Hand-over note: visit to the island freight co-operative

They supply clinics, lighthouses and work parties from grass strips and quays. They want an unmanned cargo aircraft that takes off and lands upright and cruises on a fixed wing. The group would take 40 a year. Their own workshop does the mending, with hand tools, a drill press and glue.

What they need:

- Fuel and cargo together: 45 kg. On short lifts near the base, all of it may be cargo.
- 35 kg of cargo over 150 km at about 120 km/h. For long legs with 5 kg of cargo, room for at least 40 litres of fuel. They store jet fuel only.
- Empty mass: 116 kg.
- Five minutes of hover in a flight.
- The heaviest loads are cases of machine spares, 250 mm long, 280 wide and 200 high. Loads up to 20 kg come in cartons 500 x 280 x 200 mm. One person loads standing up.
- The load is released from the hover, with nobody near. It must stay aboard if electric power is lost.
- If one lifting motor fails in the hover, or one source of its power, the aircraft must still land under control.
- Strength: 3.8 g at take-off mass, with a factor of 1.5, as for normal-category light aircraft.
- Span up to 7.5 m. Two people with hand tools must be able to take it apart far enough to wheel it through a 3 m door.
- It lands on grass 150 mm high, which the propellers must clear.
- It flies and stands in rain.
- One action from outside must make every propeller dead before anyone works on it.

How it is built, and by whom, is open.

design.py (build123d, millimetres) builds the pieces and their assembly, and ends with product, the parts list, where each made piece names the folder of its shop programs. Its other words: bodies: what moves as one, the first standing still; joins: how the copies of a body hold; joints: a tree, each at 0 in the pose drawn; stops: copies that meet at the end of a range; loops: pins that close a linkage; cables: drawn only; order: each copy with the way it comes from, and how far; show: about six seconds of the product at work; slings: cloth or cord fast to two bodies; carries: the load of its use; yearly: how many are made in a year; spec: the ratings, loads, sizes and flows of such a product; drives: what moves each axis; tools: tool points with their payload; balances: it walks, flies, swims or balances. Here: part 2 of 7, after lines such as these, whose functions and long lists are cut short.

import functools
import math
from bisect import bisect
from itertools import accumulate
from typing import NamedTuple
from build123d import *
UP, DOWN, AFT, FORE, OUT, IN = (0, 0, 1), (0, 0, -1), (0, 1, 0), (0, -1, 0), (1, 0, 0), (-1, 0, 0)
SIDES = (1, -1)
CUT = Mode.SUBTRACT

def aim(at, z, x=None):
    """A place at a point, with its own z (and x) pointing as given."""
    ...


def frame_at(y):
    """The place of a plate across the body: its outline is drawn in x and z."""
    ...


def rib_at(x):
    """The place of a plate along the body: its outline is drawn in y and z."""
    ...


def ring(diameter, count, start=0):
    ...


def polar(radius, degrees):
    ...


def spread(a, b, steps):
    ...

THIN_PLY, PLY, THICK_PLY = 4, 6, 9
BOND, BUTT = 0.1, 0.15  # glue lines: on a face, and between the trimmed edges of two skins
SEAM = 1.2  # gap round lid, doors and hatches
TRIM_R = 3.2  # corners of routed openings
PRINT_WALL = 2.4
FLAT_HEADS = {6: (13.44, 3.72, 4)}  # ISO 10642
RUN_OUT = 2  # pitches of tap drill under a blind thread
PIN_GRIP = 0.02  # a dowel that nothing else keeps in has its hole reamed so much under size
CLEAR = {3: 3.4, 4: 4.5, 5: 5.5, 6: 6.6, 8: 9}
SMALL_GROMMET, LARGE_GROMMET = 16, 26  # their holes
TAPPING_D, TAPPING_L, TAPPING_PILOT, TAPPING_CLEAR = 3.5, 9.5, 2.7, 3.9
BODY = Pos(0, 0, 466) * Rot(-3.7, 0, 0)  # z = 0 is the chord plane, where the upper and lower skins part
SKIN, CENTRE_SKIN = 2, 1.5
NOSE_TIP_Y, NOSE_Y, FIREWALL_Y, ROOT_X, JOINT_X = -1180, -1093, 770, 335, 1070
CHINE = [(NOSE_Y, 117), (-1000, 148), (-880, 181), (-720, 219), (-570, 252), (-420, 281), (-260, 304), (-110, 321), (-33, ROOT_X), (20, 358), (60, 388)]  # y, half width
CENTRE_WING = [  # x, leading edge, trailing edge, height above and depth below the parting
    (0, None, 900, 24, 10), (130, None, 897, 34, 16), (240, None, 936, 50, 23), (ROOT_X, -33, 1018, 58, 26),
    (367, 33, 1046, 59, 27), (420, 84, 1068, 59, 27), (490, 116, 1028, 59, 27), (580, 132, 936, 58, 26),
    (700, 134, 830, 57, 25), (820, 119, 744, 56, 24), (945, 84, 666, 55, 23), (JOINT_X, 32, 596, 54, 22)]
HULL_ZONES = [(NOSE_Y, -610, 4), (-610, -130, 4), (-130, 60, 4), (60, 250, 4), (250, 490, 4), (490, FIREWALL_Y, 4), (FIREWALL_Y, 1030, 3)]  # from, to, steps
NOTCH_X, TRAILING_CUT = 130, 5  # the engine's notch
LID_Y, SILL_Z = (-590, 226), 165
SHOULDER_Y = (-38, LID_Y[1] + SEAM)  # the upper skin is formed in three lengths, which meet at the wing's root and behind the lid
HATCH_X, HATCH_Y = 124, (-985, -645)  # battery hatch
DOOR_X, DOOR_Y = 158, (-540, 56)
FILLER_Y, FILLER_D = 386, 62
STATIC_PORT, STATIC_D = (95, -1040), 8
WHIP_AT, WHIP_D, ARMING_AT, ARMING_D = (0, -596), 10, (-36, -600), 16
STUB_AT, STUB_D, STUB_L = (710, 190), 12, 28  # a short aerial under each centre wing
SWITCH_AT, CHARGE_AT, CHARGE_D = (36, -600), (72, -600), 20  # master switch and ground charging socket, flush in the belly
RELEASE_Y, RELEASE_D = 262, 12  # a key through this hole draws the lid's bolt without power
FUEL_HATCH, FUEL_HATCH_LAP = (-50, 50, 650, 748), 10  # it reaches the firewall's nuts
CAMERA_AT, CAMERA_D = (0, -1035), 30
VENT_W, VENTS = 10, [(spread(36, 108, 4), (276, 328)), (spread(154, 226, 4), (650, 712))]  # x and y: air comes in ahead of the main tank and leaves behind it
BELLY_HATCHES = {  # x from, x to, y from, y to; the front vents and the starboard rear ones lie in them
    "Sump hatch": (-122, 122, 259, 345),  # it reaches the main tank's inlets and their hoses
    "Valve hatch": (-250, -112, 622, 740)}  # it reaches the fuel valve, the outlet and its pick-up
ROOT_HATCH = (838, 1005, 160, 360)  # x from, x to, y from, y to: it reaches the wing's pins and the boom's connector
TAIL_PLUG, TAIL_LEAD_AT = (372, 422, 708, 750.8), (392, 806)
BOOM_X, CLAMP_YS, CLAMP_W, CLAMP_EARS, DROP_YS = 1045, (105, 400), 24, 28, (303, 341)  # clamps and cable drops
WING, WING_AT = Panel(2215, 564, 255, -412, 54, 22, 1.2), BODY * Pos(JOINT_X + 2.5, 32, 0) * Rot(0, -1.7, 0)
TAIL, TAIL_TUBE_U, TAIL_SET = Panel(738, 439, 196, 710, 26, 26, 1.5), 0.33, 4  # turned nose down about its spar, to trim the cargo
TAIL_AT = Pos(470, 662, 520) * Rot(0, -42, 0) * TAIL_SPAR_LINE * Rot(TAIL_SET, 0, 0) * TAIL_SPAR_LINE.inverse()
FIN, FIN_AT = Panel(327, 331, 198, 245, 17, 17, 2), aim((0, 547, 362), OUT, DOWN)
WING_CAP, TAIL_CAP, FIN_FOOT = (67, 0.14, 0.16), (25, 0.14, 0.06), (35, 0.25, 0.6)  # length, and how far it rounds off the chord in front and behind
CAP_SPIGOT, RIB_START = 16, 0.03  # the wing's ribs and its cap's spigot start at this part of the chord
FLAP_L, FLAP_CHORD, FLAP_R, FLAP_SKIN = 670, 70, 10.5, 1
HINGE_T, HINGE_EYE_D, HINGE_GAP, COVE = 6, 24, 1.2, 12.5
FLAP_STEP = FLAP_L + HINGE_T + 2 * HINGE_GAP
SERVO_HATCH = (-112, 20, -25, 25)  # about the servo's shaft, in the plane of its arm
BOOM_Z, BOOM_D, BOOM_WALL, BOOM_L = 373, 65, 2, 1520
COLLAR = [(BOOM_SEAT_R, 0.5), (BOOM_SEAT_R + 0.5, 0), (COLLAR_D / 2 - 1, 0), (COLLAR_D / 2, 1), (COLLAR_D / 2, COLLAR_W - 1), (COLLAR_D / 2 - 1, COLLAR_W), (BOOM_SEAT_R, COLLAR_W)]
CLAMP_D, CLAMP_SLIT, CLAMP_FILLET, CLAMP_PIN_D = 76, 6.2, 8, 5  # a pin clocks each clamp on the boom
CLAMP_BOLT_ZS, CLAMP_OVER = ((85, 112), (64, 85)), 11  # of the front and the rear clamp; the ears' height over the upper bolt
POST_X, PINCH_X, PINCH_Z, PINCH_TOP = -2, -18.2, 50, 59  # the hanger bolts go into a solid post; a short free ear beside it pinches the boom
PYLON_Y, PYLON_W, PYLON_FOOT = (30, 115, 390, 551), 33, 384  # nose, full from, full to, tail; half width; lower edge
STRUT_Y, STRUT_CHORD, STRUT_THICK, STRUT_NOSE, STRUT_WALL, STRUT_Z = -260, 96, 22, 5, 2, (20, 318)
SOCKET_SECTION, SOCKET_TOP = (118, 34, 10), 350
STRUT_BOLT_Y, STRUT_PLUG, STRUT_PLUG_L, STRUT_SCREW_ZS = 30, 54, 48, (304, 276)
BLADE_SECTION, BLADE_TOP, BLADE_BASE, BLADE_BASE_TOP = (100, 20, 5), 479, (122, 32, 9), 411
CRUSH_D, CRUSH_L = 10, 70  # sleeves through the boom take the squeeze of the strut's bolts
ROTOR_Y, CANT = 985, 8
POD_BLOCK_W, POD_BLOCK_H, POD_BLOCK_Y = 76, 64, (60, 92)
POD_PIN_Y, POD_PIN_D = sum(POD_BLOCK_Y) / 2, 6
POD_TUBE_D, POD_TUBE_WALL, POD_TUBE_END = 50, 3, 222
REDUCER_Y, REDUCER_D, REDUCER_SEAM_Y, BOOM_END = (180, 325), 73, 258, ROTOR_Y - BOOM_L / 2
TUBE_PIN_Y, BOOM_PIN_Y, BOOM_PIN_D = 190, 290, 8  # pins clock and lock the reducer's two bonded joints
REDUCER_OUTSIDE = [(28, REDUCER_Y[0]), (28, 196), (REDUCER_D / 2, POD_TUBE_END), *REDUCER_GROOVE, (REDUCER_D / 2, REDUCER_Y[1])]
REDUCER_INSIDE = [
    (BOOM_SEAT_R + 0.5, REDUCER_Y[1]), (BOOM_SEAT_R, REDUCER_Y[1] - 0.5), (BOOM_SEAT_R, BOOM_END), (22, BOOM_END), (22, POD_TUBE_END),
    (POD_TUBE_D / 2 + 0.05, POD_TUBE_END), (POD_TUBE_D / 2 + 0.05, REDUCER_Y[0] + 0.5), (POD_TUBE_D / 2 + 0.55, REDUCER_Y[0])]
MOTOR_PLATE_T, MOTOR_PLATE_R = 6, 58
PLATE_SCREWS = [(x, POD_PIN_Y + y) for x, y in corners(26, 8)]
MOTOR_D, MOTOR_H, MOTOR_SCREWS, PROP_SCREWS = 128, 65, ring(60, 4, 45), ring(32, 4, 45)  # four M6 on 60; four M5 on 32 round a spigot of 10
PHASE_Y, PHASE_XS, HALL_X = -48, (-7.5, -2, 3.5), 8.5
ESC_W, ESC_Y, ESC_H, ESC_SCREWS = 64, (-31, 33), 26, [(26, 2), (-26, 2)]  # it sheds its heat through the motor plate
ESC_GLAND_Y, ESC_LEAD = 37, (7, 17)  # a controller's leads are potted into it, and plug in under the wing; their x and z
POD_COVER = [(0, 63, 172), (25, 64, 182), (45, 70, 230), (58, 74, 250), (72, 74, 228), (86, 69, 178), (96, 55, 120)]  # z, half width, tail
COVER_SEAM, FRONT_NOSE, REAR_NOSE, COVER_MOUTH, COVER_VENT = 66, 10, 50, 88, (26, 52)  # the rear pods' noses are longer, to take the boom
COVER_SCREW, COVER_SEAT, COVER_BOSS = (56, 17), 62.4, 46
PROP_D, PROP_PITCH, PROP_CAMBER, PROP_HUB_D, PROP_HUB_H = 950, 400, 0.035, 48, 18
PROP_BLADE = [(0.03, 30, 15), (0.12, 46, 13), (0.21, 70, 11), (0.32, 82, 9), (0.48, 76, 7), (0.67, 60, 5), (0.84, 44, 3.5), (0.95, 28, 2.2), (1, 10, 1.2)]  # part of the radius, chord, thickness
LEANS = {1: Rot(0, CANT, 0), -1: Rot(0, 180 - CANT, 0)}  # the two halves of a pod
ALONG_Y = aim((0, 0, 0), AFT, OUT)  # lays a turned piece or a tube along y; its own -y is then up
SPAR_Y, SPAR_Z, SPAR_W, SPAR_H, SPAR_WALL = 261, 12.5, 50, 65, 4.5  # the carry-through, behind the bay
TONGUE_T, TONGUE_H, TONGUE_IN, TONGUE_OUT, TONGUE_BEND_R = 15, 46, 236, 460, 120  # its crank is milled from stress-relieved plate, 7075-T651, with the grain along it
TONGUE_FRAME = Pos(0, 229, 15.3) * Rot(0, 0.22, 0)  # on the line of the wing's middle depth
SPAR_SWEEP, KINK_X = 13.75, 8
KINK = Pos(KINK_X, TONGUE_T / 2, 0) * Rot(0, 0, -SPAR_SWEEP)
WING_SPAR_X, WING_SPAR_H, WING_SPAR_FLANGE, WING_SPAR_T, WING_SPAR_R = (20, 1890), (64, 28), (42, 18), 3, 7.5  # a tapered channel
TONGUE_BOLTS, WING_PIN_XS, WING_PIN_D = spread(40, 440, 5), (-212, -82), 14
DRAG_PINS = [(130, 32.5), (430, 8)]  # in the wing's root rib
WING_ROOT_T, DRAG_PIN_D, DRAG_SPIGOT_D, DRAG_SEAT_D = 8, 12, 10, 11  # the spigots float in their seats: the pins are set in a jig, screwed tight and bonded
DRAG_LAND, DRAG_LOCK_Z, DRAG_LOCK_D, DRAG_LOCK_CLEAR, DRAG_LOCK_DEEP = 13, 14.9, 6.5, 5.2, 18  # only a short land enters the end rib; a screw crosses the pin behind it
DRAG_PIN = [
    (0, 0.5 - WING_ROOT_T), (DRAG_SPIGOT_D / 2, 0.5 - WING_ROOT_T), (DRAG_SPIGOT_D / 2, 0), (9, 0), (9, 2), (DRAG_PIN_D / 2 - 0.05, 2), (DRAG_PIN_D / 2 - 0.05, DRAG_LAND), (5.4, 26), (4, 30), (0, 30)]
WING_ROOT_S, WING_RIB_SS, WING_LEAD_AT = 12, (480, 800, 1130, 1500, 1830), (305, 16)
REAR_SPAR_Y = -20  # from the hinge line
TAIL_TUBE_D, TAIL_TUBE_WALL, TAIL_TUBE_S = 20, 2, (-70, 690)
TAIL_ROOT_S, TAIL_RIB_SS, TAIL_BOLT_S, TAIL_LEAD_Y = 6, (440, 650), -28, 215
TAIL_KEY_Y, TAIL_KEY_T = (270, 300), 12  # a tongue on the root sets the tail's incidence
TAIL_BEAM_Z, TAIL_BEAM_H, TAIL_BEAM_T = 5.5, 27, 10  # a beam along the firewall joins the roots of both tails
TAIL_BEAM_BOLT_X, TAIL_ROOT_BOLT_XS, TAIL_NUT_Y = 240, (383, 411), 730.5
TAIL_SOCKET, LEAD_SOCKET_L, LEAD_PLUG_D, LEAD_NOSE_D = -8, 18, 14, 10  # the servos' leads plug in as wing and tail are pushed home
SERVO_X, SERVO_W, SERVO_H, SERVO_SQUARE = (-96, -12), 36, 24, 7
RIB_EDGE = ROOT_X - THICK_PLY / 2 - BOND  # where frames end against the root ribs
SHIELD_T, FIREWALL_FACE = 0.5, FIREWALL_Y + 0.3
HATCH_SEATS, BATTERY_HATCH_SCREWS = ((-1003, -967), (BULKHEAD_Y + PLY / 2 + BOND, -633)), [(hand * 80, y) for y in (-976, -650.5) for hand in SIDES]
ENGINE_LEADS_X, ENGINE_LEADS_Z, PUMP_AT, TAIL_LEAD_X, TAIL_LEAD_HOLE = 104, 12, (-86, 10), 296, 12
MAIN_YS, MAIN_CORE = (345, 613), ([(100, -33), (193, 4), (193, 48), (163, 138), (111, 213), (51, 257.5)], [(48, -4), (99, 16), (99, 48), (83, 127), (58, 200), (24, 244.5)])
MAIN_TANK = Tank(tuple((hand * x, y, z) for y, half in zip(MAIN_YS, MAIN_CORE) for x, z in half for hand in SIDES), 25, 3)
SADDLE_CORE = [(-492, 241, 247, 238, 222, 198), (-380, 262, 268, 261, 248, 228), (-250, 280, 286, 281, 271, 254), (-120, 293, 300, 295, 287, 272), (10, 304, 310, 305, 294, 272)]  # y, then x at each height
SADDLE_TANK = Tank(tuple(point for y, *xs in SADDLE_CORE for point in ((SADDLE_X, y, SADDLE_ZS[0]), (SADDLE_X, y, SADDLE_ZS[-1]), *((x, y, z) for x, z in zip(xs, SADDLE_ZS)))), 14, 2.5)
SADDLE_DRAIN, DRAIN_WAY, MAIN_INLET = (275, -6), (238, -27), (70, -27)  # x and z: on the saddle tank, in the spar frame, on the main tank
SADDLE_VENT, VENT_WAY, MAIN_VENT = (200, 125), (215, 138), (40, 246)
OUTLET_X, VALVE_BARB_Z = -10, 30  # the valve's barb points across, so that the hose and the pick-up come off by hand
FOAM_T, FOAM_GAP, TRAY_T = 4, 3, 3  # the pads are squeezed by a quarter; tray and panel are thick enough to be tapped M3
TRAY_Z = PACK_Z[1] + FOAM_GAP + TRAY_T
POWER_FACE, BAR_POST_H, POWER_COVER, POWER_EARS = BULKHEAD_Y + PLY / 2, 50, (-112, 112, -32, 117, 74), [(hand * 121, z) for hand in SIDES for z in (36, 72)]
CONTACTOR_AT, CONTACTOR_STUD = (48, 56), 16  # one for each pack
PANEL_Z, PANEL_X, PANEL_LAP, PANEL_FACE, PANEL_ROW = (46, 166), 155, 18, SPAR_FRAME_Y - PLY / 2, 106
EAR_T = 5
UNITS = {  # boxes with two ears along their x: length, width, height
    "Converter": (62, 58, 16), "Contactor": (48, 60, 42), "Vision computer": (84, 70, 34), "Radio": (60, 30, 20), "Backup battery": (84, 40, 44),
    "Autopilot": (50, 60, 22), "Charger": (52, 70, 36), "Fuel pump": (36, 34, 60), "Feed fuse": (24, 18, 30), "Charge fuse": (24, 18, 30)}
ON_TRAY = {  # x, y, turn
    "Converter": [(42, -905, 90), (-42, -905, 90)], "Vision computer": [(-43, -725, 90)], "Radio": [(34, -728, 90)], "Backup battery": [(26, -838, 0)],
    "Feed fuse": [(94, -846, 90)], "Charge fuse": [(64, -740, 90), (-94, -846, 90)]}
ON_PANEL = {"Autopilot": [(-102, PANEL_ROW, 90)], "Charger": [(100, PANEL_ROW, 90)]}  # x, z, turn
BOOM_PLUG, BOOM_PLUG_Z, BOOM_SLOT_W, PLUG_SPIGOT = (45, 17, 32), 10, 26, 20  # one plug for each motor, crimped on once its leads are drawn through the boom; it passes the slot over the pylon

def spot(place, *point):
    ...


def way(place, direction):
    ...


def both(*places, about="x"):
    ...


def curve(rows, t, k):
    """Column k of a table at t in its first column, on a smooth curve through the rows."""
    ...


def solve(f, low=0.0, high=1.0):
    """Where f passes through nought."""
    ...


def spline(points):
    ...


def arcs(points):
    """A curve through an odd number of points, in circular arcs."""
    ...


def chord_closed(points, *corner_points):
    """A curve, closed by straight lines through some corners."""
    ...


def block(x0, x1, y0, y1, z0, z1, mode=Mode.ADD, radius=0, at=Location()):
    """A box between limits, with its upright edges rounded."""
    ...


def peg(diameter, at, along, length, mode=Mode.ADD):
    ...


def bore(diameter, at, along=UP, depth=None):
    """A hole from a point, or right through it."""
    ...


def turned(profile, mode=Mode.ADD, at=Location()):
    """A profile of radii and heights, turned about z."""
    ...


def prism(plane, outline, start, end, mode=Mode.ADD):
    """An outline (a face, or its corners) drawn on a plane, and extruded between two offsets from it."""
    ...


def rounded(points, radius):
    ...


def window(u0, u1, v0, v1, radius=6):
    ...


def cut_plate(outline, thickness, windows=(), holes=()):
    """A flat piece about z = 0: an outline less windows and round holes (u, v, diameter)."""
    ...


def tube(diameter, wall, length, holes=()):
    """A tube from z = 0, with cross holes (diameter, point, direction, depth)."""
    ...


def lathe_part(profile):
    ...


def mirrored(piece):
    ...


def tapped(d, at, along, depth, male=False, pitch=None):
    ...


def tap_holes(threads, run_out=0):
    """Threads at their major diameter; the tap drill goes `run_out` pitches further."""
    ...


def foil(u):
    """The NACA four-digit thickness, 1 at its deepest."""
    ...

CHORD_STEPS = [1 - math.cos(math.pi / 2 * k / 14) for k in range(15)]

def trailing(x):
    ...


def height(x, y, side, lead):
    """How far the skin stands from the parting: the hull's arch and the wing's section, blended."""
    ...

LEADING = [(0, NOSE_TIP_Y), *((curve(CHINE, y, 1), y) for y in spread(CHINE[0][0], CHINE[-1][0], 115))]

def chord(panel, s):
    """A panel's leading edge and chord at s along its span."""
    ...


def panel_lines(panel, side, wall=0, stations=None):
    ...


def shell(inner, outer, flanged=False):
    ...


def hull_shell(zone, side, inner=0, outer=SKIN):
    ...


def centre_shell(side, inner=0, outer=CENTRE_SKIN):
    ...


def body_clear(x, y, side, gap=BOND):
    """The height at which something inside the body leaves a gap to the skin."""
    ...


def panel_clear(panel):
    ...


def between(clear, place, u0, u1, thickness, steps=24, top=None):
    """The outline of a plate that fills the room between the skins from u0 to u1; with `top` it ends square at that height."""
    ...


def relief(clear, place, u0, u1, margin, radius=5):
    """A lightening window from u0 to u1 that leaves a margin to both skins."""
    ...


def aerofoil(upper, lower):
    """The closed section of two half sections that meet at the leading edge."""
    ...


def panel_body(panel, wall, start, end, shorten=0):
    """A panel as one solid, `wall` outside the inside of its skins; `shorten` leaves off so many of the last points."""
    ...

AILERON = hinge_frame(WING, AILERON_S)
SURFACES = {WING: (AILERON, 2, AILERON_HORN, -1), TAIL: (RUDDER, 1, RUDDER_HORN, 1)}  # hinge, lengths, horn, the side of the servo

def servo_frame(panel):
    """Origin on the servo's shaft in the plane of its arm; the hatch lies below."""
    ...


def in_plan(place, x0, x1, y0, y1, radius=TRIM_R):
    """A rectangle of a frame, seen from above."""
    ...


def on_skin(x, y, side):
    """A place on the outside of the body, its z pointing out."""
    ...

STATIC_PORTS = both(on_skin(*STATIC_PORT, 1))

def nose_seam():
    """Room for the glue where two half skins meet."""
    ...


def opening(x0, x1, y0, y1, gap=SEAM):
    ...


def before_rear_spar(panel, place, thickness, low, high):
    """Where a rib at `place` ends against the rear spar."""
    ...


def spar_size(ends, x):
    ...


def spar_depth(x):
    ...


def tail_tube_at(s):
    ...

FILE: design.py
TONGUE_AT, TONGUE_IN_BODY = WING_AT * TONGUE_FRAME, BODY.inverse() * WING_AT * TONGUE_FRAME
WING_PINS = [aim(spot(TONGUE_IN_BODY, x, -SPAR_W / 2, 0), FORE) for x in WING_PIN_XS]
TAIL_TUBE_WAY = (tail_tube_at(1) - tail_tube_at(0)).normalized()
TAIL_TUBE = aim(tail_tube_at(TAIL_TUBE_S[0]), TAIL_TUBE_WAY, UP)
TAIL_RIBS = [aim(tail_tube_at(s), TAIL_TUBE_WAY, Vector(UP).cross(TAIL_TUBE_WAY)) for s in TAIL_RIB_SS]
TAIL_LEAD = aim((0, TAIL_LEAD_Y, 0), TAIL_TUBE_WAY, UP)
WING_LEAD = [Vector(WING_ROOT_S + 30, *WING_LEAD_AT), spot(servo_frame(WING), SERVO_X[0] - 40, 0, 2)]


def frame_outline(y, thickness=PLY, top=None, half=None, steps=24):
    """A frame across the body: to the chine, to the root ribs, or to `half`."""
    half = half or min(curve(CHINE, y - thickness / 2, 1) - 3, RIB_EDGE)
    return between(body_clear, frame_at(y), -half, half, thickness, steps, top)


def skin_x(y, z, gap=BOND):
    """The half width of the body's back at a height."""
    low, high = 0, min(curve(CHINE, y, 1), ROOT_X) - 5
    for _ in range(13):
        low, high = ((low + high) / 2, high) if body_clear((low + high) / 2, y, 1, gap) > z else (low, (low + high) / 2)
    return low


def spar_section(gap):
    return window(SPAR_Y - SPAR_W / 2 - gap, SPAR_Y + SPAR_W / 2 + gap, SPAR_Z - SPAR_H / 2 - gap, SPAR_Z + SPAR_H / 2 + gap, 0)


def in_body(point):
    return spot(BODY.inverse(), *point)


def band(centre, radii, start, end):
    """Part of a ring."""
    arcs = [[Vector(*centre) + Vector(*polar(r, a)) for a in spread(start, end, 2)] for r in radii]
    return Face(Wire([*(Edge.make_three_point_arc(*arc) for arc in arcs), *(Edge.make_line(arcs[0][k], arcs[1][k]) for k in (0, 2))]))


def swan_neck(centre, radii, start, end, hub):
    """A hub, a spoke at the angle `start`, and an arc from there that reaches round the edge of an opening."""
    with BuildSketch() as sketch:
        add(band(centre, radii, start, end))
        with Locations(centre):
            Circle(hub)
        with Locations(Vector(*centre) + Vector(*polar(sum(radii) / 4, start))):
            SlotCenterToCenter(sum(radii) / 2, radii[1] - radii[0] - 0.2, rotation=start)
    return sketch.face()


HATCH_SCREW_PLACES = [on_skin(x, y, 1) for x, y in BATTERY_HATCH_SCREWS]
FUEL_HATCH_SCREWS = [on_skin(0, y, 1) for y in (FUEL_HATCH[2] + 7, FUEL_HATCH[3] - 7)]


@functools.cache
def tank_core(tank):
    with BuildPart() as part:
        ConvexPolyhedron(tank.core)
    return part.solid()


def tank_body(tank, inset):
    return tank_core(tank).offset_3d([], tank.radius - inset, kind=Kind.ARC)


def on_facet(corner, y, z=None):
    """A place on the main tank's flat side (by its corner 1, at a height) or its flat top (corner -1)."""
    first, last = (Vector(half[corner][0] if z is not None else 0, end, half[corner][1] if z is None else z) for half, end in zip(MAIN_CORE, MAIN_YS))
    run = last - first
    normal = (Vector(0, -run.Z, run.Y) if z is None else Vector(run.Y, -run.X, 0)).normalized()
    return aim(first + run * ((y - first.Y - normal.Y * MAIN_TANK.radius) / run.Y) + normal * MAIN_TANK.radius, normal, run)


def tank_side(y):
    return on_facet(1, y, 20).position.X


def tank_top(y):
    return on_facet(-1, y)


def panel_outline(grow):
    return window(-PANEL_X - grow, PANEL_X + grow, PANEL_Z[0] - grow, PANEL_Z[1] + grow, 8)


def unit_ears(name):
    return [hand * (UNITS[name][0] / 2 + 5.5) for hand in SIDES]


MAIN_FRONT = MAIN_YS[0] - MAIN_TANK.radius
MAIN_FITTINGS = both(*(aim((x, MAIN_FRONT, z), FORE) for x, z in (MAIN_INLET, MAIN_VENT)))
OUTLET = aim((OUTLET_X, MAIN_YS[1] + MAIN_TANK.radius, PUMP_AT[1]), AFT)
SADDLE_FITTINGS = [aim((x, SADDLE_CORE[-1][0] + SADDLE_TANK.radius, z), AFT) for x, z in (SADDLE_DRAIN, SADDLE_VENT)]
TRAY, PANEL, POWER = Pos(0, 0, TRAY_Z), frame_at(PANEL_FACE - TRAY_T), aim((0, POWER_FACE, 0), AFT, IN)  # on the bulkhead, x runs to starboard and y up
UNIT_PLACES = {
    **{name: [TRAY * Pos(x, y, 0) * Rot(0, 0, turn) for x, y, turn in places] for name, places in ON_TRAY.items()},
    **{name: [PANEL * Pos(x, z, 0) * Rot(0, 0, turn) for x, z, turn in places] for name, places in ON_PANEL.items()},
    "Contactor": [POWER * Pos(-hand * CONTACTOR_AT[0], CONTACTOR_AT[1], 0) for hand in SIDES], "Fuel pump": [aim((PUMP_AT[0], FIREWALL_FACE, PUMP_AT[1]), AFT, OUT)]}


def ear_places(names):
    return [place * Pos(x, 0, EAR_T) for name in names for place in UNIT_PLACES[name] for x in unit_ears(name)]


def hull_skin(side, zones):
    edge = [(x, trailing(x) - TRAILING_CUT) for x in spread(NOTCH_X, ROOT_X + 20, 8)]
    with BuildPart() as part:
        for zone in zones:
            add(hull_shell(zone, side))
        for hand in SIDES:
            block(hand * ROOT_X, hand * 500, -200, 1200, -100, 100, CUT)
            line = [(hand * x, y) for x, y in edge]
            prism(Plane.XY, chord_closed(line, (line[-1][0], 1200), (0, 1200)), -400, 400, CUT)
        block(-NOTCH_X, NOTCH_X, FIREWALL_Y + 1, 1200, -400, 400, CUT, radius=12)
    return part.part


def make_front_upper_skin():
    with BuildPart() as part:
        add(hull_skin(1, range(3)))
        block(-500, 500, SHOULDER_Y[0] - BUTT, 1200, -400, 400, CUT)
        block(-ROOT_X, ROOT_X, LID_Y[0] - SEAM, 1200, SILL_Z - SEAM, 400, CUT)
        opening(-HATCH_X, HATCH_X, *HATCH_Y)
        for place in STATIC_PORTS:
            bore(STATIC_D + 0.2, spot(place, 0, 0, 2), way(place, DOWN), 6)
    return part.part


@functools.cache
def make_port_shoulder_skin():
    with BuildPart() as part:
        for zone in (2, 3):
            add(hull_shell(zone, 1))
        block(0, ROOT_X, SHOULDER_Y[0], SHOULDER_Y[1] - BUTT, -10, SILL_Z - SEAM, Mode.INTERSECT)
    return part.part


def make_starboard_shoulder_skin():
    return mirrored(make_port_shoulder_skin())


def fuel_hatch_outline(grow):
    x0, x1, y0, y1 = FUEL_HATCH
    return window(x0 - grow, x1 + grow, y0 - grow, y1 + grow, 12 + grow)


def make_rear_upper_skin():
    with BuildPart() as part:
        add(hull_skin(1, range(3, len(HULL_ZONES))))
        block(-500, 500, 0, SHOULDER_Y[1], -400, 400, CUT)
        bore(FILLER_D + 1, (0, FILLER_Y, 0))
        bore(RELEASE_D, (0, RELEASE_Y, 0))
        prism(Plane.XY, fuel_hatch_outline(SEAM), 0, 400, CUT)
    return part.part


def vents():
    for xs, ys in VENTS:
        for x in (hand * x for x in xs for hand in SIDES):
            opening(x - VENT_W / 2, x + VENT_W / 2, *ys, gap=0)


def make_lower_skin():
    with BuildPart() as part:
        add(hull_skin(-1, range(len(HULL_ZONES))))
        opening(-DOOR_X, DOOR_X, *DOOR_Y)
        vents()
        for limits in BELLY_HATCHES.values():
            opening(*limits)
        for at, diameter in ((WHIP_AT, WHIP_D), (ARMING_AT, ARMING_D), (SWITCH_AT, ARMING_D), (CHARGE_AT, CHARGE_D)):
            bore(diameter + 0.5, (*at, 0))
        bore(CAMERA_D + 0.2, (*CAMERA_AT, 0))
    return part.part


def make_lid():
    with BuildPart() as part:
        for zone in (1, 2, 3):
            add(hull_shell(zone, 1))
        block(-ROOT_X, ROOT_X, *LID_Y, SILL_Z, 400, Mode.INTERSECT)
    return part.part


def make_port_door():
    with BuildPart() as part:
        for zone in (1, 2):
            add(hull_shell(zone, -1))
        block(SEAM / 2, DOOR_X, *DOOR_Y, -400, 0, Mode.INTERSECT)
    return part.part


def make_starboard_door():
    return mirrored(make_port_door())


@functools.cache
def make_port_upper_centre_skin():
    with BuildPart() as part:
        add(centre_shell(1))
        nose_seam()
        opening(*TAIL_PLUG, gap=0.4)
        bore(16, (*TAIL_LEAD_AT, 0))
        for lock, _ in DRAG_LOCKS:  # a notch in the edge for each locking screw
            opening(lock.position.X, JOINT_X + 10, lock.position.Y, lock.position.Y, gap=TRIM_R + 0.1)
    return part.part


@functools.cache
def make_port_lower_centre_skin():
    with BuildPart() as part:
        add(centre_shell(-1))
        nose_seam()
        opening(*ROOT_HATCH)
        bore(WHIP_D + 0.5, (*STUB_AT, 0))
        for y in CLAMP_YS:
            opening(BOOM_X + PINCH_X, BOOM_X + CLAMP_EARS / 2, y - CLAMP_W / 2, y + CLAMP_W / 2 + 2, gap=2.5)
        opening(BOOM_X - BOOM_SLOT_W / 2, BOOM_X + BOOM_SLOT_W / 2, DROP_YS[0] - 8, DROP_YS[1] + 12)
    return part.part


def make_starboard_upper_centre_skin():
    return mirrored(make_port_upper_centre_skin())


def make_starboard_lower_centre_skin():
    return mirrored(make_port_lower_centre_skin())


@functools.cache
def panel_skin(panel, side):
    hinge, lengths, _, servo_side = SURFACES[panel]
    end = HINGE_T + HINGE_GAP + SEAM
    with BuildPart() as part:
        add(shell(panel_lines(panel, side), panel_lines(panel, side, panel.skin)))
        nose_seam()
        prism(Plane.XY, in_plan(hinge, -end, (lengths - 1) * FLAP_STEP + FLAP_L + end, -COVE, 2 * FLAP_CHORD), -100, 100, CUT)
        if side == servo_side:
            x0, x1, y0, y1 = SERVO_HATCH
            prism(Plane.XY, in_plan(servo_frame(panel) * Pos(0, 0, -13), x0 - SEAM, x1 + SEAM, y0 - SEAM, y1 + SEAM), -100, 100, CUT)
    return part.part


def make_port_upper_wing_skin():
    return panel_skin(WING, 1)


def make_port_lower_wing_skin():
    return panel_skin(WING, -1)


def make_starboard_upper_wing_skin():
    return mirrored(panel_skin(WING, 1))


def make_starboard_lower_wing_skin():
    return mirrored(panel_skin(WING, -1))


def make_port_inner_tail_skin():
    return panel_skin(TAIL, 1)


def make_port_outer_tail_skin():
    return panel_skin(TAIL, -1)


def make_starboard_inner_tail_skin():
    return mirrored(panel_skin(TAIL, 1))


def make_starboard_outer_tail_skin():
    return mirrored(panel_skin(TAIL, -1))


def tip_cap(panel, length, front, rear):
    """The rounded end of a panel, with a spigot that enters its skins."""
    sections = []
    for a in spread(0, math.radians(80), 5):
        s, left = panel.span + BOND + (length - BOND) * math.sin(a) / math.sin(math.radians(80)), math.cos(a)
        lead, whole = chord(panel, s)
        start, short = lead + front * whole * (1 - left), 1 - (front + rear) * (1 - left)
        middle = (panel.above - panel.below) / 2 * whole / panel.root * (1 - left)
        sections.append(aerofoil(*([Vector(s, start + (p.Y - lead) * short, p.Z * left + middle * foil(u)) for p, u in zip(panel_lines(panel, side, panel.skin, [s])[0], CHORD_STEPS)] for side in SIDES)))
    with BuildPart() as part:
        add(Solid.make_loft(sections))
        if panel is not FIN:
            add(panel_body(panel, -BOND, panel.span - CAP_SPIGOT, panel.span + 1, shorten=6 if panel is TAIL else 4))
    return part.part


@functools.cache
def make_port_wing_tip():
    with BuildPart() as part:
        add(tip_cap(WING, *WING_CAP))
        lead, length = chord(WING, WING.span)
        pocket = relief(panel_clear(WING), rib_at(WING.span), lead + 0.14 * length, lead + 0.52 * length, 4)
        prism(Plane.YZ, pocket, WING.span - 2 * CAP_SPIGOT, WING.span + WING_CAP[0] / 2, CUT)
        block(WING.span - 2 * CAP_SPIGOT, WING.span + BOND, lead - 10, lead + RIB_START * length + 4, -20, 20, CUT)
    return part.part


def make_starboard_wing_tip():
    return mirrored(make_port_wing_tip())


def make_tail_tip():
    return tip_cap(TAIL, *TAIL_CAP)


BOOM_HOLES = [
    *((BOOM_PIN_D + 0.1, (-BOOM_D, 0, z), OUT, 2 * BOOM_D) for z in (BOOM_PIN_Y - BOOM_END, BOOM_L - BOOM_PIN_Y + BOOM_END)),
    *((CRUSH_D + 0.2, (0, -BOOM_D, BOOM_L / 2 + STRUT_Y + hand * STRUT_BOLT_Y), AFT, 2 * BOOM_D) for hand in SIDES),
    *((CLAMP_PIN_D + 0.1, (-hand * BOOM_D, 0, BOOM_L / 2 + y), (hand, 0, 0), BOOM_D - 22) for y in CLAMP_YS for hand in SIDES),
    *((diameter, (0, -BOOM_D, BOOM_L / 2 + y), AFT, BOOM_D - 22) for diameter, y in ((8, STRUT_Y), *((LARGE_GROMMET, y) for y in DROP_YS)))]
POD_TUBE_HOLES = [(POD_PIN_D + 0.1, (0, -POD_TUBE_D, y - POD_BLOCK_Y[0]), AFT, 2 * POD_TUBE_D) for y in (POD_PIN_Y, TUBE_PIN_Y)]


def make_boom():
    return tube(BOOM_D, BOOM_WALL, BOOM_L, BOOM_HOLES)


def make_boom_collar():
    return lathe_part(COLLAR)

def clamp_outline(bolts):
    with BuildSketch() as sketch:
        Circle(CLAMP_D / 2)
        add(window(POST_X, CLAMP_EARS / 2, 0, bolts[-1] + CLAMP_OVER, 0))
        add(window(PINCH_X, 0, 0, PINCH_TOP, 0))
        fillet([v for v in sketch.vertices() if 0 < v.Y < CLAMP_D / 2 or math.dist((v.X, v.Y), (POST_X, PINCH_TOP)) < 0.01], CLAMP_FILLET)
    return sketch.face()


PINCH = aim((PINCH_X, PINCH_Z, 0), IN)


def clamp_threads(bolts):
    return [tapped(d, (CLAMP_EARS / 2, z, 0), IN, CLAMP_EARS / 2 - POST_X) for d, z in (*((8, z) for z in bolts), (6, PINCH_Z))]


def boom_clamp(bolts):
    with BuildPart() as part:
        prism(Plane.XY, clamp_outline(bolts), -CLAMP_W / 2, CLAMP_W / 2)
        bore(BOOM_D + 0.04, (0, 0, 0))
        block(POST_X - CLAMP_SLIT, POST_X, 0, bolts[-1] + CLAMP_OVER, -CLAMP_W, CLAMP_W, CUT)
        bore(CLEAR[6], PINCH.position, OUT, POST_X - PINCH_X)
        turned([(0, 0), (FLAT_HEADS[6][0] / 2, 0), (0, -FLAT_HEADS[6][0] / 2)], CUT, PINCH)
        bore(CLAMP_PIN_D - PIN_GRIP, (0, 0, 0), OUT, CLAMP_D)
        tap_holes(clamp_threads(bolts))
    return part.part


def make_front_boom_clamp():
    return boom_clamp(CLAMP_BOLT_ZS[0])


def make_boom_clamp():
    return boom_clamp(CLAMP_BOLT_ZS[1])


def pylon_width(y):
    nose, full, fuller, tail = PYLON_Y
    return PYLON_W * (math.sqrt(max(1 - (max(full - y, 0) / (full - nose)) ** 2, 0)) - 0.88 * (max(y - fuller, 0) / (tail - fuller)) ** 2)


def pylon_plan(inset):
    nose, full, fuller, tail = PYLON_Y
    half = PYLON_W - inset
    flank = [(pylon_width(y) - inset, y) for y in spread(fuller, tail - 2 * inset, 2)]
    with BuildSketch() as sketch:
        with BuildLine():
            add(arcs([(half * math.cos(a), full - (full - nose - inset) * math.sin(a)) for a in spread(0, math.pi, 18)]))
            for hand in SIDES:
                Line((hand * half, full), (hand * half, fuller))
                ThreePointArc(*[(hand * x, y) for x, y in flank])
            Line(flank[-1], (-flank[-1][0], flank[-1][1]))
        make_face()
    return sketch.face()


def make_pylon():
    def under_wing(y):
        xs = [min(BOOM_X + hand * pylon_width(min(y + 4, PYLON_Y[-1])), JOINT_X) for hand in SIDES]
        return -max(height(x, y + ahead, -1, curve(CENTRE_WING[3:], x, 1)) for x in xs for ahead in (-3, 5)) - CENTRE_SKIN - 0.8

    top = [(y, under_wing(y)) for t in spread(0, 1, 22) for y in [20 + 550 * t * t]]
    with BuildPart() as hollow:  # leaves a saddle on the boom
        prism(Plane.XY, pylon_plan(PRINT_WALL), PYLON_FOOT, 470)
        bore(BOOM_D + 2 * (BOND + PRINT_WALL), (0, 0, BOOM_Z), AFT, 600)
    with BuildPart() as part:
        prism(Plane.XY, pylon_plan(0), PYLON_FOOT, 470)
        add(hollow.part, mode=CUT)
        prism(Plane(BODY * rib_at(0)), [*top, (top[-1][0], 80), (top[0][0], 80)], -50, 50, CUT)
        bore(BOOM_D + 2 * BOND, (0, 0, BOOM_Z), AFT, 600)
        for y in CLAMP_YS:
            bore(CLAMP_D + 1.5, (0, y - CLAMP_W / 2 - 0.75, BOOM_Z), AFT, CLAMP_W + 1.5)
            bore(7, (0, y, BOOM_Z + PINCH_Z), OUT)  # the pinch screw's key
        for y in DROP_YS:
            bore(LARGE_GROMMET + 6, (0, y, BOOM_Z))
    return part.part


def oval(length, thickness, nose):
    """A streamline section along y, of two flanks and two noses that meet smoothly."""
    centre, half = length / 2 - nose, thickness / 2
    flank = (centre ** 2 + half ** 2 - nose ** 2) / (2 * (half - nose))
    x, y, _ = Vector(0, centre) + Vector(flank - half, centre).normalized() * nose
    return Face(Wire(arcs([(x, y), (0, length / 2), (-x, y), (-half, 0), (-x, -y), (0, -length / 2), (x, -y), (half, 0), (x, y)])))


def streamline(z0, z1, inset=0, mode=Mode.ADD):
    prism(Plane.XY, oval(STRUT_CHORD - 2 * inset, STRUT_THICK - 2 * inset, STRUT_NOSE - inset), z0, z1, mode)


STRUT_SCREWS = [aim((hand * STRUT_THICK / 2, 0, z), (hand, 0, 0)) for hand, z in zip(SIDES, STRUT_SCREW_ZS)]


def make_strut():
    with BuildPart() as part:
        streamline(*STRUT_Z)
        streamline(*STRUT_Z, STRUT_WALL, CUT)
        for place in STRUT_SCREWS:
            bore(CLEAR[4], place.position, way(place, DOWN), 4)
    return part.part


SOCKET_THREADS = [tapped(4, spot(place, 0, 0, -STRUT_WALL), way(place, DOWN), 8) for place in STRUT_SCREWS]


def plug_outline():
    with BuildSketch() as sketch:
        inset = STRUT_WALL + 0.15
        add(oval(STRUT_CHORD - 2 * inset, STRUT_THICK - 2 * inset, STRUT_NOSE - inset))
        Rectangle(STRUT_THICK, STRUT_PLUG_L, mode=Mode.INTERSECT)
    return sketch.face()


def make_strut_socket():
    with BuildPart() as part:
        prism(Plane.XY, plug_outline(), STRUT_Z[1] - STRUT_PLUG, STRUT_Z[1])
        prism(Plane.XY, oval(*SOCKET_SECTION), STRUT_Z[1], SOCKET_TOP)
        bore(BOOM_D, (0, 0, BOOM_Z), AFT)
        for hand in SIDES:
            bore(CLEAR[6], (0, hand * STRUT_BOLT_Y, STRUT_Z[1]))
            bore(CRUSH_D + 0.2, (0, hand * STRUT_BOLT_Y, BOOM_Z - CRUSH_L / 2), UP, CRUSH_L)
        tap_holes(SOCKET_THREADS, RUN_OUT)
    return part.part


def make_strut_foot():
    with BuildPart() as part:
        streamline(0, STRUT_Z[0])
        streamline(STRUT_Z[0], STRUT_Z[0] + 20, STRUT_WALL + 0.15)
        prism(Plane.YZ, rounded([(-48.5, 0), (48.5, 0), (48.5, 60), (-48.5, 60)], 10), -20, 20, Mode.INTERSECT)
    return part.part


BLADE_THREADS = [tapped(6, (0, hand * STRUT_BOLT_Y, BOOM_Z + CRUSH_L / 2), UP, 14) for hand in SIDES]


def make_blade_aerial():
    with BuildPart() as part:
        prism(Plane.XY, oval(*BLADE_SECTION), BOOM_Z + BOOM_D / 2 - 3, BLADE_TOP)
        prism(Plane.YZ, rounded([(-51, BOOM_Z), (51, BOOM_Z), (51, BLADE_TOP), (-51, BLADE_TOP)], 8), -20, 20, Mode.INTERSECT)
        prism(Plane.XY, oval(*BLADE_BASE), BOOM_Z + BOOM_D / 2 - 6, BLADE_BASE_TOP)
        bore(BOOM_D, (0, 0, BOOM_Z), AFT)
        for hand in SIDES:
            bore(CRUSH_D + 0.2, (0, hand * STRUT_BOLT_Y, BOOM_Z), UP, CRUSH_L / 2)
        tap_holes(BLADE_THREADS)
    return part.part


def make_reducer():
    with BuildPart() as part:
        turned(REDUCER_OUTSIDE + REDUCER_INSIDE)
        bore(BOOM_PIN_D - PIN_GRIP, (0, 0, BOOM_PIN_Y), OUT)
        bore(POD_PIN_D - PIN_GRIP, (0, 0, TUBE_PIN_Y), AFT)
    return part.part


def make_pod_tube():
    return tube(POD_TUBE_D, POD_TUBE_WALL, POD_TUBE_END - POD_BLOCK_Y[0], POD_TUBE_HOLES)


POD_BLOCK_THREADS = [
    *(tapped(6, spot(lean, x, y, POD_BLOCK_H / 2), way(lean, DOWN), 12) for lean in LEANS.values() for x, y in PLATE_SCREWS),
    *(tapped(4, (hand * POD_BLOCK_W / 2, POD_PIN_Y, 0), (-hand, 0, 0), 15) for hand in SIDES)]


POD_BLOCK_WEDGE = [
    (hand * POD_BLOCK_W / 2, side * (POD_BLOCK_H / 2 / math.cos(math.radians(CANT)) - hand * POD_BLOCK_W / 2 * math.tan(math.radians(CANT))))
    for hand, side in ((-1, -1), (1, -1), (1, 1), (-1, 1))]


def make_pod_block():
    with BuildPart() as part:
        prism(Plane.XZ, POD_BLOCK_WEDGE, -POD_BLOCK_Y[1], -POD_BLOCK_Y[0])
        turned([(0, POD_BLOCK_Y[0]), (POD_TUBE_D / 2 + 0.03, POD_BLOCK_Y[0]), (POD_TUBE_D / 2 + 0.03, POD_BLOCK_Y[1] - 0.6), (POD_TUBE_D / 2 + 0.63, POD_BLOCK_Y[1]), (0, POD_BLOCK_Y[1])], CUT, ALONG_Y)
        bore(POD_PIN_D, (0, POD_PIN_Y, 0))
        tap_holes(POD_BLOCK_THREADS, RUN_OUT)
    return part.part


def make_motor_plate():
    tangent = polar(MOTOR_PLATE_R, 12)
    with BuildPart() as part:
        with BuildSketch():
            Circle(MOTOR_PLATE_R)
            add(rounded([(-tangent[0], tangent[1]), (0, 0), tangent, (POD_BLOCK_W / 2, POD_BLOCK_Y[1]), (-POD_BLOCK_W / 2, POD_BLOCK_Y[1])], 0))
            with Locations((0, PHASE_Y)):
                SlotOverall(22, 7, mode=CUT)
            with Locations(*PLATE_SCREWS):
                Circle(CLEAR[6] / 2, mode=CUT)
            with Locations(*ESC_SCREWS):
                Circle(2, mode=CUT)
        extrude(amount=-MOTOR_PLATE_T)
        with Locations(Plane.XY.offset(-MOTOR_PLATE_T).reverse()), Locations(*MOTOR_SCREWS):
            CounterSinkHole(CLEAR[6] / 2, FLAT_HEADS[6][0] / 2, counter_sink_angle=90)
    return part.part


STATOR_THREADS = [tapped(6, (x, y, 0), UP, 11) for x, y in MOTOR_SCREWS]
ROTOR_THREADS = [tapped(5, (x, y, MOTOR_H), DOWN, 14) for x, y in PROP_SCREWS]


def make_lift_stator():
    with BuildPart() as part:
        turned([(7.55, 0), (55, 0), (55, 4), (38, 4), (38, 40), (17, 40), (17, 45.8), (7.55, 45.8)])
        with BuildSketch(Plane.XY.offset(7)):
            with PolarLocations(45.5, 24):
                Rectangle(18, 8)  # wound teeth
        extrude(amount=33)
        tap_holes(STATOR_THREADS)
    return part.part


def make_lift_rotor():
    with BuildPart() as part:
        turned([
            (0, 2), (7.5, 2), (7.5, 46), (24, 46), (55.5, 41), (55.5, 6), (MOTOR_D / 2, 6), (MOTOR_D / 2, 42), (60, 45), (22, 53), (22, MOTOR_H),
            (5, MOTOR_H), (5, MOTOR_H + 7), (4, MOTOR_H + 8), (0, MOTOR_H + 8)])
        for x, y in ring(82, 6):
            bore(20, (x, y, 0))
        tap_holes(ROTOR_THREADS)
    return part.part


def propeller(diameter, pitch, hand, thrust, hub_d, screws, screw_d):
    """Two blades along x on a hub that stands on z = 0; they are cambered for a thrust along +z (1) or -z (-1)."""
    sections = []
    for part_of, width, thickness in PROP_BLADE:
        radius, width = part_of * diameter / 2, width * (diameter / PROP_D) ** 0.5
        twist = math.atan(pitch / (2 * math.pi * radius)) * min((part_of - PROP_BLADE[0][0]) / 0.25, 1)
        middle = max(PROP_HUB_H / 2, width / 2 * math.sin(twist) + 1)
        place = Pos(radius, 0, middle) * Rot(hand * math.degrees(twist), 0, 0)
        sections.append(Wire([place * Edge.make_three_point_arc((0, -width / 2, 0), (0, 0, thrust * PROP_CAMBER * width + side * thickness / 2), (0, width / 2, 0)) for side in SIDES]))
    blade = Solid.make_loft(sections, ruled=True)
    with BuildPart() as part:
        peg(hub_d, (0, 0, 0), UP, PROP_HUB_H)
        with PolarLocations(0, 2):
            add(blade)
        bore(10.1, (0, 0, 0))
        for x, y in screws:
            bore(CLEAR[screw_d], (x, y, 0))
    return part.part


def make_right_hand_propeller():
    return propeller(PROP_D, PROP_PITCH, 1, 1, PROP_HUB_D, PROP_SCREWS, 5)


def make_left_hand_propeller():
    return propeller(PROP_D, PROP_PITCH, -1, 1, PROP_HUB_D, PROP_SCREWS, 5)


def make_lower_right_hand_propeller():
    return propeller(PROP_D, PROP_PITCH, 1, -1, PROP_HUB_D, PROP_SCREWS, 5)


def make_lower_left_hand_propeller():
    return propeller(PROP_D, PROP_PITCH, -1, -1, PROP_HUB_D, PROP_SCREWS, 5)


def make_motor_controller():
    with BuildPart() as part:
        block(-ESC_W / 2, ESC_W / 2, *ESC_Y, 0, ESC_H, radius=3)
        prism(Plane.XZ, window(-18, 18, 11, 23, 4), -ESC_GLAND_Y, -ESC_Y[1])  # gland of the power and CAN leads
        for x, y in ESC_SCREWS:
            bore(CLEAR[4], (x, y, 0))
            bore(8.5, (x, y, 4.5), UP, ESC_H)
    return part.part


COVER_ROWS = [(-z, *rest) for z, *rest in POD_COVER[:0:-1]] + POD_COVER


COVER_ZS = (-12, 0, 14, 24, 33, 41, 48, 54, 60, 66, 72, 78, 83, 87, 91, 94, 96)


def cover_size(z, k, inset):
    return min(curve(COVER_ROWS, z + dz, k) for dz in (-0.7 * inset, 0, 0.7 * inset)) - inset


def cover_levels(inset):
    return [*(z for z in COVER_ZS[::2] if z < COVER_ZS[-1] - 2 * inset), COVER_ZS[-1] - inset] if inset else COVER_ZS


def nose_body(centre, inset):
    """Half round about an upright axis ahead of the rotors', and straight from there to the seam."""
    side = [(cover_size(z, 1, inset), z) for z in cover_levels(inset)]
    edges = Wire.make_polygon(side, close=False).edges() if inset else arcs(side)
    half = Face(Wire([*edges, *Wire.make_polygon([side[-1], (0, side[-1][1]), (0, side[0][1]), side[0]], close=False).edges()]))
    with BuildPart() as part:
        add(Pos(0, -centre, 0) * Solid.revolve(Plane.XZ * half, -180, Axis.Z))
        for face in (half, half.mirror(Plane.YZ)):
            prism(Plane.XZ, face, -COVER_SEAM - inset, centre)
    return part.part


def tail_body(inset):
    sections = []
    for z in cover_levels(inset):
        half, start, end = cover_size(z, 1, inset), COVER_SEAM + BOND - inset, cover_size(z, 2, inset) - 2 * inset
        if inset:
            flank = [(half * (1 - t * t), start + (end - start) * t) for t in spread(0, 1, 5)]
            sections.append(Wire.make_polygon([*((x, y, z) for x, y in flank), *((-x, y, z) for x, y in flank[-2::-1])]))
        else:
            flanks = [Edge.make_bezier((hand * half, start, z), (hand * half, start + 0.56 * (end - start), z), (0, end, z)) for hand in SIDES]
            sections.append(Wire([*flanks, Edge.make_line((half, start, z), (-half, start, z))]))
    return Solid.make_loft(sections, ruled=True)


def cover_half(end, centre):
    """The upper half of a pod's nose (end -1) or tail (1), before it leans with its motor."""
    top, (y, z) = COVER_ZS[-1], COVER_SCREW
    with BuildPart() as part:
        add(nose_body(centre, 0) if end < 0 else tail_body(0))
        add(nose_body(centre, PRINT_WALL) if end < 0 else tail_body(PRINT_WALL), mode=CUT)
        for hand in SIDES:
            if end < 0:
                block(hand * 45, hand * 90, -COVER_VENT[0], COVER_VENT[0], COVER_VENT[1], top + 1, CUT)
                block(hand * 60, hand * 62, y - 8, COVER_SEAM, z - 7, z + 7)
                bore(7.6, (hand * COVER_SEAT, y, z), (hand, 0, 0), 5)
            else:  # lugs that reach into the nose
                block(hand * 53, hand * 59.95, y - 8, COVER_SEAM + 6, z - 7, z + 7)
                block(hand * 53, hand * 61.5, COVER_SEAM + 1, COVER_SEAM + 6, z - 7, z + 7)
            bore(TAPPING_CLEAR if end < 0 else TAPPING_PILOT, (hand * 50, y, z), (hand, 0, 0), 20)
        if end < 0:
            block(-26, 26, -26, 2 * COVER_SEAM, top - 6, top + 1, CUT, radius=25)
    return part.part


def pod_cover(end, centre=0, on_boom=False):
    """The cover on the boom's side has a mouth for it, and is screwed to the block."""
    with BuildPart() as part:
        add(LEANS[1] * cover_half(end, centre))
        block(-200, 200, -400, 400, -100, 0, CUT)
        mirror(about=Plane.XY)
        if on_boom:
            bore(COVER_MOUTH, (0, end * (POD_BLOCK_Y[1] - 6), 0), (0, end, 0), 200)
            for hand in SIDES:
                peg(15, (hand * (POD_BLOCK_W / 2 + 0.05), end * POD_PIN_Y, 0), (hand, 0, 0), 23.5 if end > 0 else 17)
                bore(CLEAR[4], (0, end * POD_PIN_Y, 0), (hand, 0, 0), 80)
                bore(9, (hand * COVER_BOSS, end * POD_PIN_Y, 0), (hand, 0, 0), 40)
    return part.part


def make_front_pod_nose():
    return pod_cover(-1, FRONT_NOSE)


def make_front_pod_tail():
    return pod_cover(1, on_boom=True)


def make_rear_pod_nose():
    return pod_cover(-1, REAR_NOSE, on_boom=True)


def make_rear_pod_tail():
    return pod_cover(1)


def dowel(diameter, length):
    return lathe_part([(0, 0), (diameter / 2 - 0.4, 0), (diameter / 2, 1), (diameter / 2, length - 1), (diameter / 2 - 0.4, length), (0, length)])


CLAMP_BOLTS = [Pos(BOOM_X + CLAMP_EARS / 2, y, BOOM_Z + z) for y, bolts in zip(CLAMP_YS, CLAMP_BOLT_ZS) for z in bolts]


def channel(x):
    """The wing spar's section at x."""
    half, flange, outer = spar_depth(x) / 2, spar_size(WING_SPAR_FLANGE, x), WING_SPAR_R + WING_SPAR_T
    with BuildSketch() as sketch:
        add(window(0, 3 * flange, -half, half, outer))
        add(window(WING_SPAR_T, 4 * flange, WING_SPAR_T - half, half - WING_SPAR_T, WING_SPAR_R), mode=CUT)
        add(window(flange, 5 * flange, -2 * half, 2 * half, 0), mode=CUT)
    return Plane.YZ.offset(x) * sketch.face()


def make_wing_spar():
    with BuildPart() as part:
        loft([channel(x) for x in WING_SPAR_X], ruled=True)
        for x in TONGUE_BOLTS:
            bore(8.4, (x, 0, 0), AFT)
    return part.part


TONGUE_NOSE, TONGUE_TAPER = (12, 3), (360, 12)  # lead-in, and the taper of the outer end: long, deep


def make_wing_tongue():
    bend = KINK_X - TONGUE_T * math.tan(math.radians(SPAR_SWEEP / 2))
    with BuildPart() as part:
        with BuildSketch() as plan:
            Polygon((-TONGUE_IN, -TONGUE_T / 2), (bend, -TONGUE_T / 2), *(tuple(spot(KINK, TONGUE_OUT, y, 0))[:2] for y in (-TONGUE_T, 0)), (KINK_X, TONGUE_T / 2), (-TONGUE_IN, TONGUE_T / 2), align=None)
            fillet([v for v in plan.vertices() if abs(v.X - bend) < 0.01], TONGUE_BEND_R)
            fillet([v for v in plan.vertices() if abs(v.X - KINK_X) < 0.01], TONGUE_BEND_R + TONGUE_T)
        extrude(amount=TONGUE_H / 2, both=True)
        for side in SIDES:
            prism(Plane.XZ, [(-TONGUE_IN, side * TONGUE_H / 2), (TONGUE_NOSE[0] - TONGUE_IN, side * TONGUE_H / 2), (-TONGUE_IN, side * (TONGUE_H / 2 - TONGUE_NOSE[1]))], -20, 20, CUT)
            taper = [(TONGUE_OUT - TONGUE_TAPER[0], side * TONGUE_H / 2), (TONGUE_OUT, side * (TONGUE_H / 2 - TONGUE_TAPER[1])), (TONGUE_OUT, side * TONGUE_H)]
            prism(Plane(KINK * frame_at(0)), taper, -20, 20, CUT)
        for x in WING_PIN_XS:
            bore(WING_PIN_D + 0.02, (x, 0, 0), AFT)
        for x in TONGUE_BOLTS:
            bore(8, spot(KINK, x, 0, 0), way(KINK, AFT))
    return part.part


def tongue_face(side, s):
    """Where the tongue's rear (1) or front (-1) face lies at s, in its bend."""
    start = KINK_X - (TONGUE_BEND_R + TONGUE_T) * math.tan(math.radians(SPAR_SWEEP / 2))
    return math.sqrt((TONGUE_BEND_R + TONGUE_T * (side > 0)) ** 2 - (s - start) ** 2) - TONGUE_BEND_R - TONGUE_T / 2


def make_wing_root_rib():
    """Its slot bears on all four faces of the tongue, and takes the twist of the kink to the drag pins."""
    clear, place, (lead, length) = panel_clear(WING), rib_at(WING_ROOT_S), chord(WING, WING_ROOT_S)
    y, z = tuple(TONGUE_FRAME.position)[1:]
    rear, front = (y + tongue_face(side, WING_ROOT_S - side * WING_ROOT_T / 2) + side * BOND for side in SIDES)
    slot = window(front, rear, z - TONGUE_H / 2 - BOND, z + TONGUE_H / 2 + BOND, 0)
    holes = [(*WING_LEAD_AT, LEAD_PLUG_D + 0.2), *((y, z, DRAG_SEAT_D) for y, z in DRAG_PINS), (176, 16, 36), (276, 14, 28), (130, 0, 22), (345, 12, 36), (390, 10, 28)]
    return cut_plate(between(clear, place, lead + RIB_START * length, lead + 0.88 * length, WING_ROOT_T), WING_ROOT_T, [slot, relief(clear, place, 36, 108, 9)], holes)


DRAG_PIN_THREADS = [tapped(6, (0, 0, DRAG_PIN[0][1]), UP, 12)]


def make_drag_pin():
    with BuildPart() as part:
        turned(DRAG_PIN)
        bore(DRAG_LOCK_D, (0, 0, DRAG_LOCK_Z), OUT)
        tap_holes(DRAG_PIN_THREADS, RUN_OUT)
    return part.part


def make_lead_socket():
    """The fixed half of a self-aligning connector, with its mouth on z = 0."""
    outside, inside = SMALL_GROMMET / 2 - BOND, LEAD_NOSE_D / 2 + 0.7
    return lathe_part([(0, -LEAD_SOCKET_L), (outside, -LEAD_SOCKET_L), (outside, 0), (inside + 1, 0), (inside, -1), (inside, -14), (0, -14)])


def make_lead_plug():
    return lathe_part([(0, -12), (LEAD_NOSE_D / 2 - 1, -12), (LEAD_NOSE_D / 2, -10), (LEAD_NOSE_D / 2, 1), (LEAD_PLUG_D / 2, 1), (LEAD_PLUG_D / 2, 30), (0, 30)])


@functools.cache
def make_port_wing_foam():
    """Rigid foam, poured into the closed wing in its jig, ties both skins to the spar and keeps them from buckling."""
    spar, root, (x0, x1, y0, _) = TONGUE_FRAME * KINK, WING_ROOT_S + WING_ROOT_T / 2, SERVO_HATCH
    ends = [spar * rib_at(x) * window(-BOND, spar_size(WING_SPAR_FLANGE, x) + BOND, -spar_depth(x) / 2 - BOND, spar_depth(x) / 2 + BOND, 0) for x in (-30, WING_SPAR_X[1] + 1)]
    with BuildPart() as part:
        add(panel_body(WING, -BOND, root + BOND, WING.span - CAP_SPIGOT - 1, shorten=1))
        block(-2000, 2000, REAR_SPAR_Y - PLY / 2 - BOND, 400, -100, 100, CUT, at=AILERON)
        add(Solid.make_loft([face.outer_wire() for face in ends], ruled=True), mode=CUT)
        block(-30, TONGUE_OUT + 1, -TONGUE_T - 1, 1, -TONGUE_H / 2 - 1, TONGUE_H / 2 + 1, CUT, at=spar)
        for s in WING_RIB_SS:
            lead, length = chord(WING, s)
            block(s - THIN_PLY / 2 - BOND, s + THIN_PLY / 2 + BOND, lead + RIB_START * length - 1, lead + length, -100, 100, CUT)
        block(x0 - 4, x1 + 4, y0 - 4, 100, -100, 100, CUT, at=servo_frame(WING))  # dammed off round the servo
        for y, z in (*DRAG_PINS, WING_LEAD_AT):
            bore(20, (root, y, z), OUT, 40)
        conduit = WING_LEAD[1] - WING_LEAD[0]
        bore(8, WING_LEAD[0], conduit, conduit.length + 50)
    return part.part


def make_starboard_wing_foam():
    return mirrored(make_port_wing_foam())


def make_wing_rib(number):
    s, clear = WING_RIB_SS[number - 1], panel_clear(WING)
    place, (lead, length), spar = rib_at(s), chord(WING, s), TONGUE_FRAME * KINK
    x, shift = (s - KINK_X) / math.cos(math.radians(SPAR_SWEEP)), THIN_PLY / 2 * math.tan(math.radians(SPAR_SWEEP)) + 0.15
    web, half = spot(spar, x, 0, 0), spar_depth(x - 8) / 2 + 0.1
    back = web.Y + spar_size(WING_SPAR_FLANGE, x - 8) / math.cos(math.radians(SPAR_SWEEP)) + shift
    end = before_rear_spar(WING, place, THIN_PLY, lead, lead + length)
    windows = [window(web.Y - shift, back, web.Z - half, web.Z + half, 0), relief(clear, place, lead + 0.1 * length, web.Y - 14, 8), relief(clear, place, back + 10, end - 10, 7, 4)]
    return cut_plate(between(clear, place, lead + RIB_START * length, end, THIN_PLY), THIN_PLY, windows)


def rear_spar_frame(panel):
    return SURFACES[panel][0] * frame_at(REAR_SPAR_Y)


def rear_spar(panel, start):
    place = rear_spar_frame(panel)
    ends = sorted(solve(lambda u: spot(place, u, 0, 0).X - s, -2000, 2000) for s in (start, panel.span - 4))
    return cut_plate(between(panel_clear(panel), place, *ends, PLY, 16), PLY)


def make_wing_rear_spar():
    return rear_spar(WING, WING_ROOT_S + WING_ROOT_T / 2 + 1.5)


def make_tail_rear_spar():
    return rear_spar(TAIL, TAIL_ROOT_S + PLY / 2 + 2)


TAIL_TUBE_L = (tail_tube_at(TAIL_TUBE_S[1]) - tail_tube_at(TAIL_TUBE_S[0])).length
TAIL_TUBE_HOLES = [(5.2, (-TAIL_TUBE_D, 0, (tail_tube_at(TAIL_BOLT_S) - tail_tube_at(TAIL_TUBE_S[0])).length), OUT, 2 * TAIL_TUBE_D)]


def make_tail_spar():
    return tube(TAIL_TUBE_D, TAIL_TUBE_WALL, TAIL_TUBE_L, TAIL_TUBE_HOLES)


def make_tail_root_rib():
    clear, place, (lead, length) = panel_clear(TAIL), rib_at(TAIL_ROOT_S), chord(TAIL, TAIL_ROOT_S)

    def slanting(y, diameter):
        half = (diameter + PLY * TAIL_TUBE_WAY.Y) / TAIL_TUBE_WAY.X / 2 + BOND
        return window(y - half, y + half, -diameter / 2 - 0.1, diameter / 2 + 0.1, diameter / 2 - 1)

    y = tail_tube_at(TAIL_ROOT_S).Y
    windows = [slanting(y, TAIL_TUBE_D), slanting(TAIL_LEAD_Y + y - tail_tube_at(0).Y, LEAD_PLUG_D), relief(clear, place, lead + 45, y - 30, 10)]
    windows.append(window(TAIL_KEY_Y[0] - 8, TAIL_KEY_Y[1] + 2, -TAIL_KEY_T / 2 - 0.15, TAIL_KEY_T / 2 + 0.15, 1))
    return cut_plate(between(clear, place, lead + 10, lead + 0.9 * length, PLY), PLY, windows)


def make_tail_rib(number):
    place = TAIL_RIBS[number - 1]
    nose = solve(lambda u: (lambda p: p.Y - chord(TAIL, p.X)[0] - 8)(spot(place, u, 0, 0)), -200, 0)
    return cut_plate(between(panel_clear(TAIL), place, nose, before_rear_spar(TAIL, place, PLY, 0, 300), PLY), PLY, holes=[(0, 0, TAIL_TUBE_D + 0.15)])


def centre_wing_core(gap):
    """The centre wing under a tail's root, and everything below it; the glue line is wider over the seam with the body."""
    sections = []
    for x in spread(ROOT_X - 65, ROOT_X + 175, 8):
        lead, skin = (curve(LEADING, x, 1), SKIN) if x < ROOT_X else (curve(CENTRE_WING[3:], x, 1), CENTRE_SKIN)
        line = [Vector(x, y, height(x, y, 1, lead) + skin + (gap if x > TAIL_PLUG[0] else 2 * gap)) for y in spread(420, 1140, 12)]
        sections.append(Wire([spline(line), *Wire.make_polygon([line[-1], (x, line[-1].Y, -200), (x, line[0].Y, -200), line[0]], close=False).edges()]))
    return Solid.make_loft(sections)


TAIL_ROOT_HOLES = [TAIL_AT.inverse() * BODY * aim((x, TAIL_PLUG[2], TAIL_BEAM_Z), AFT) for x in TAIL_ROOT_BOLT_XS]
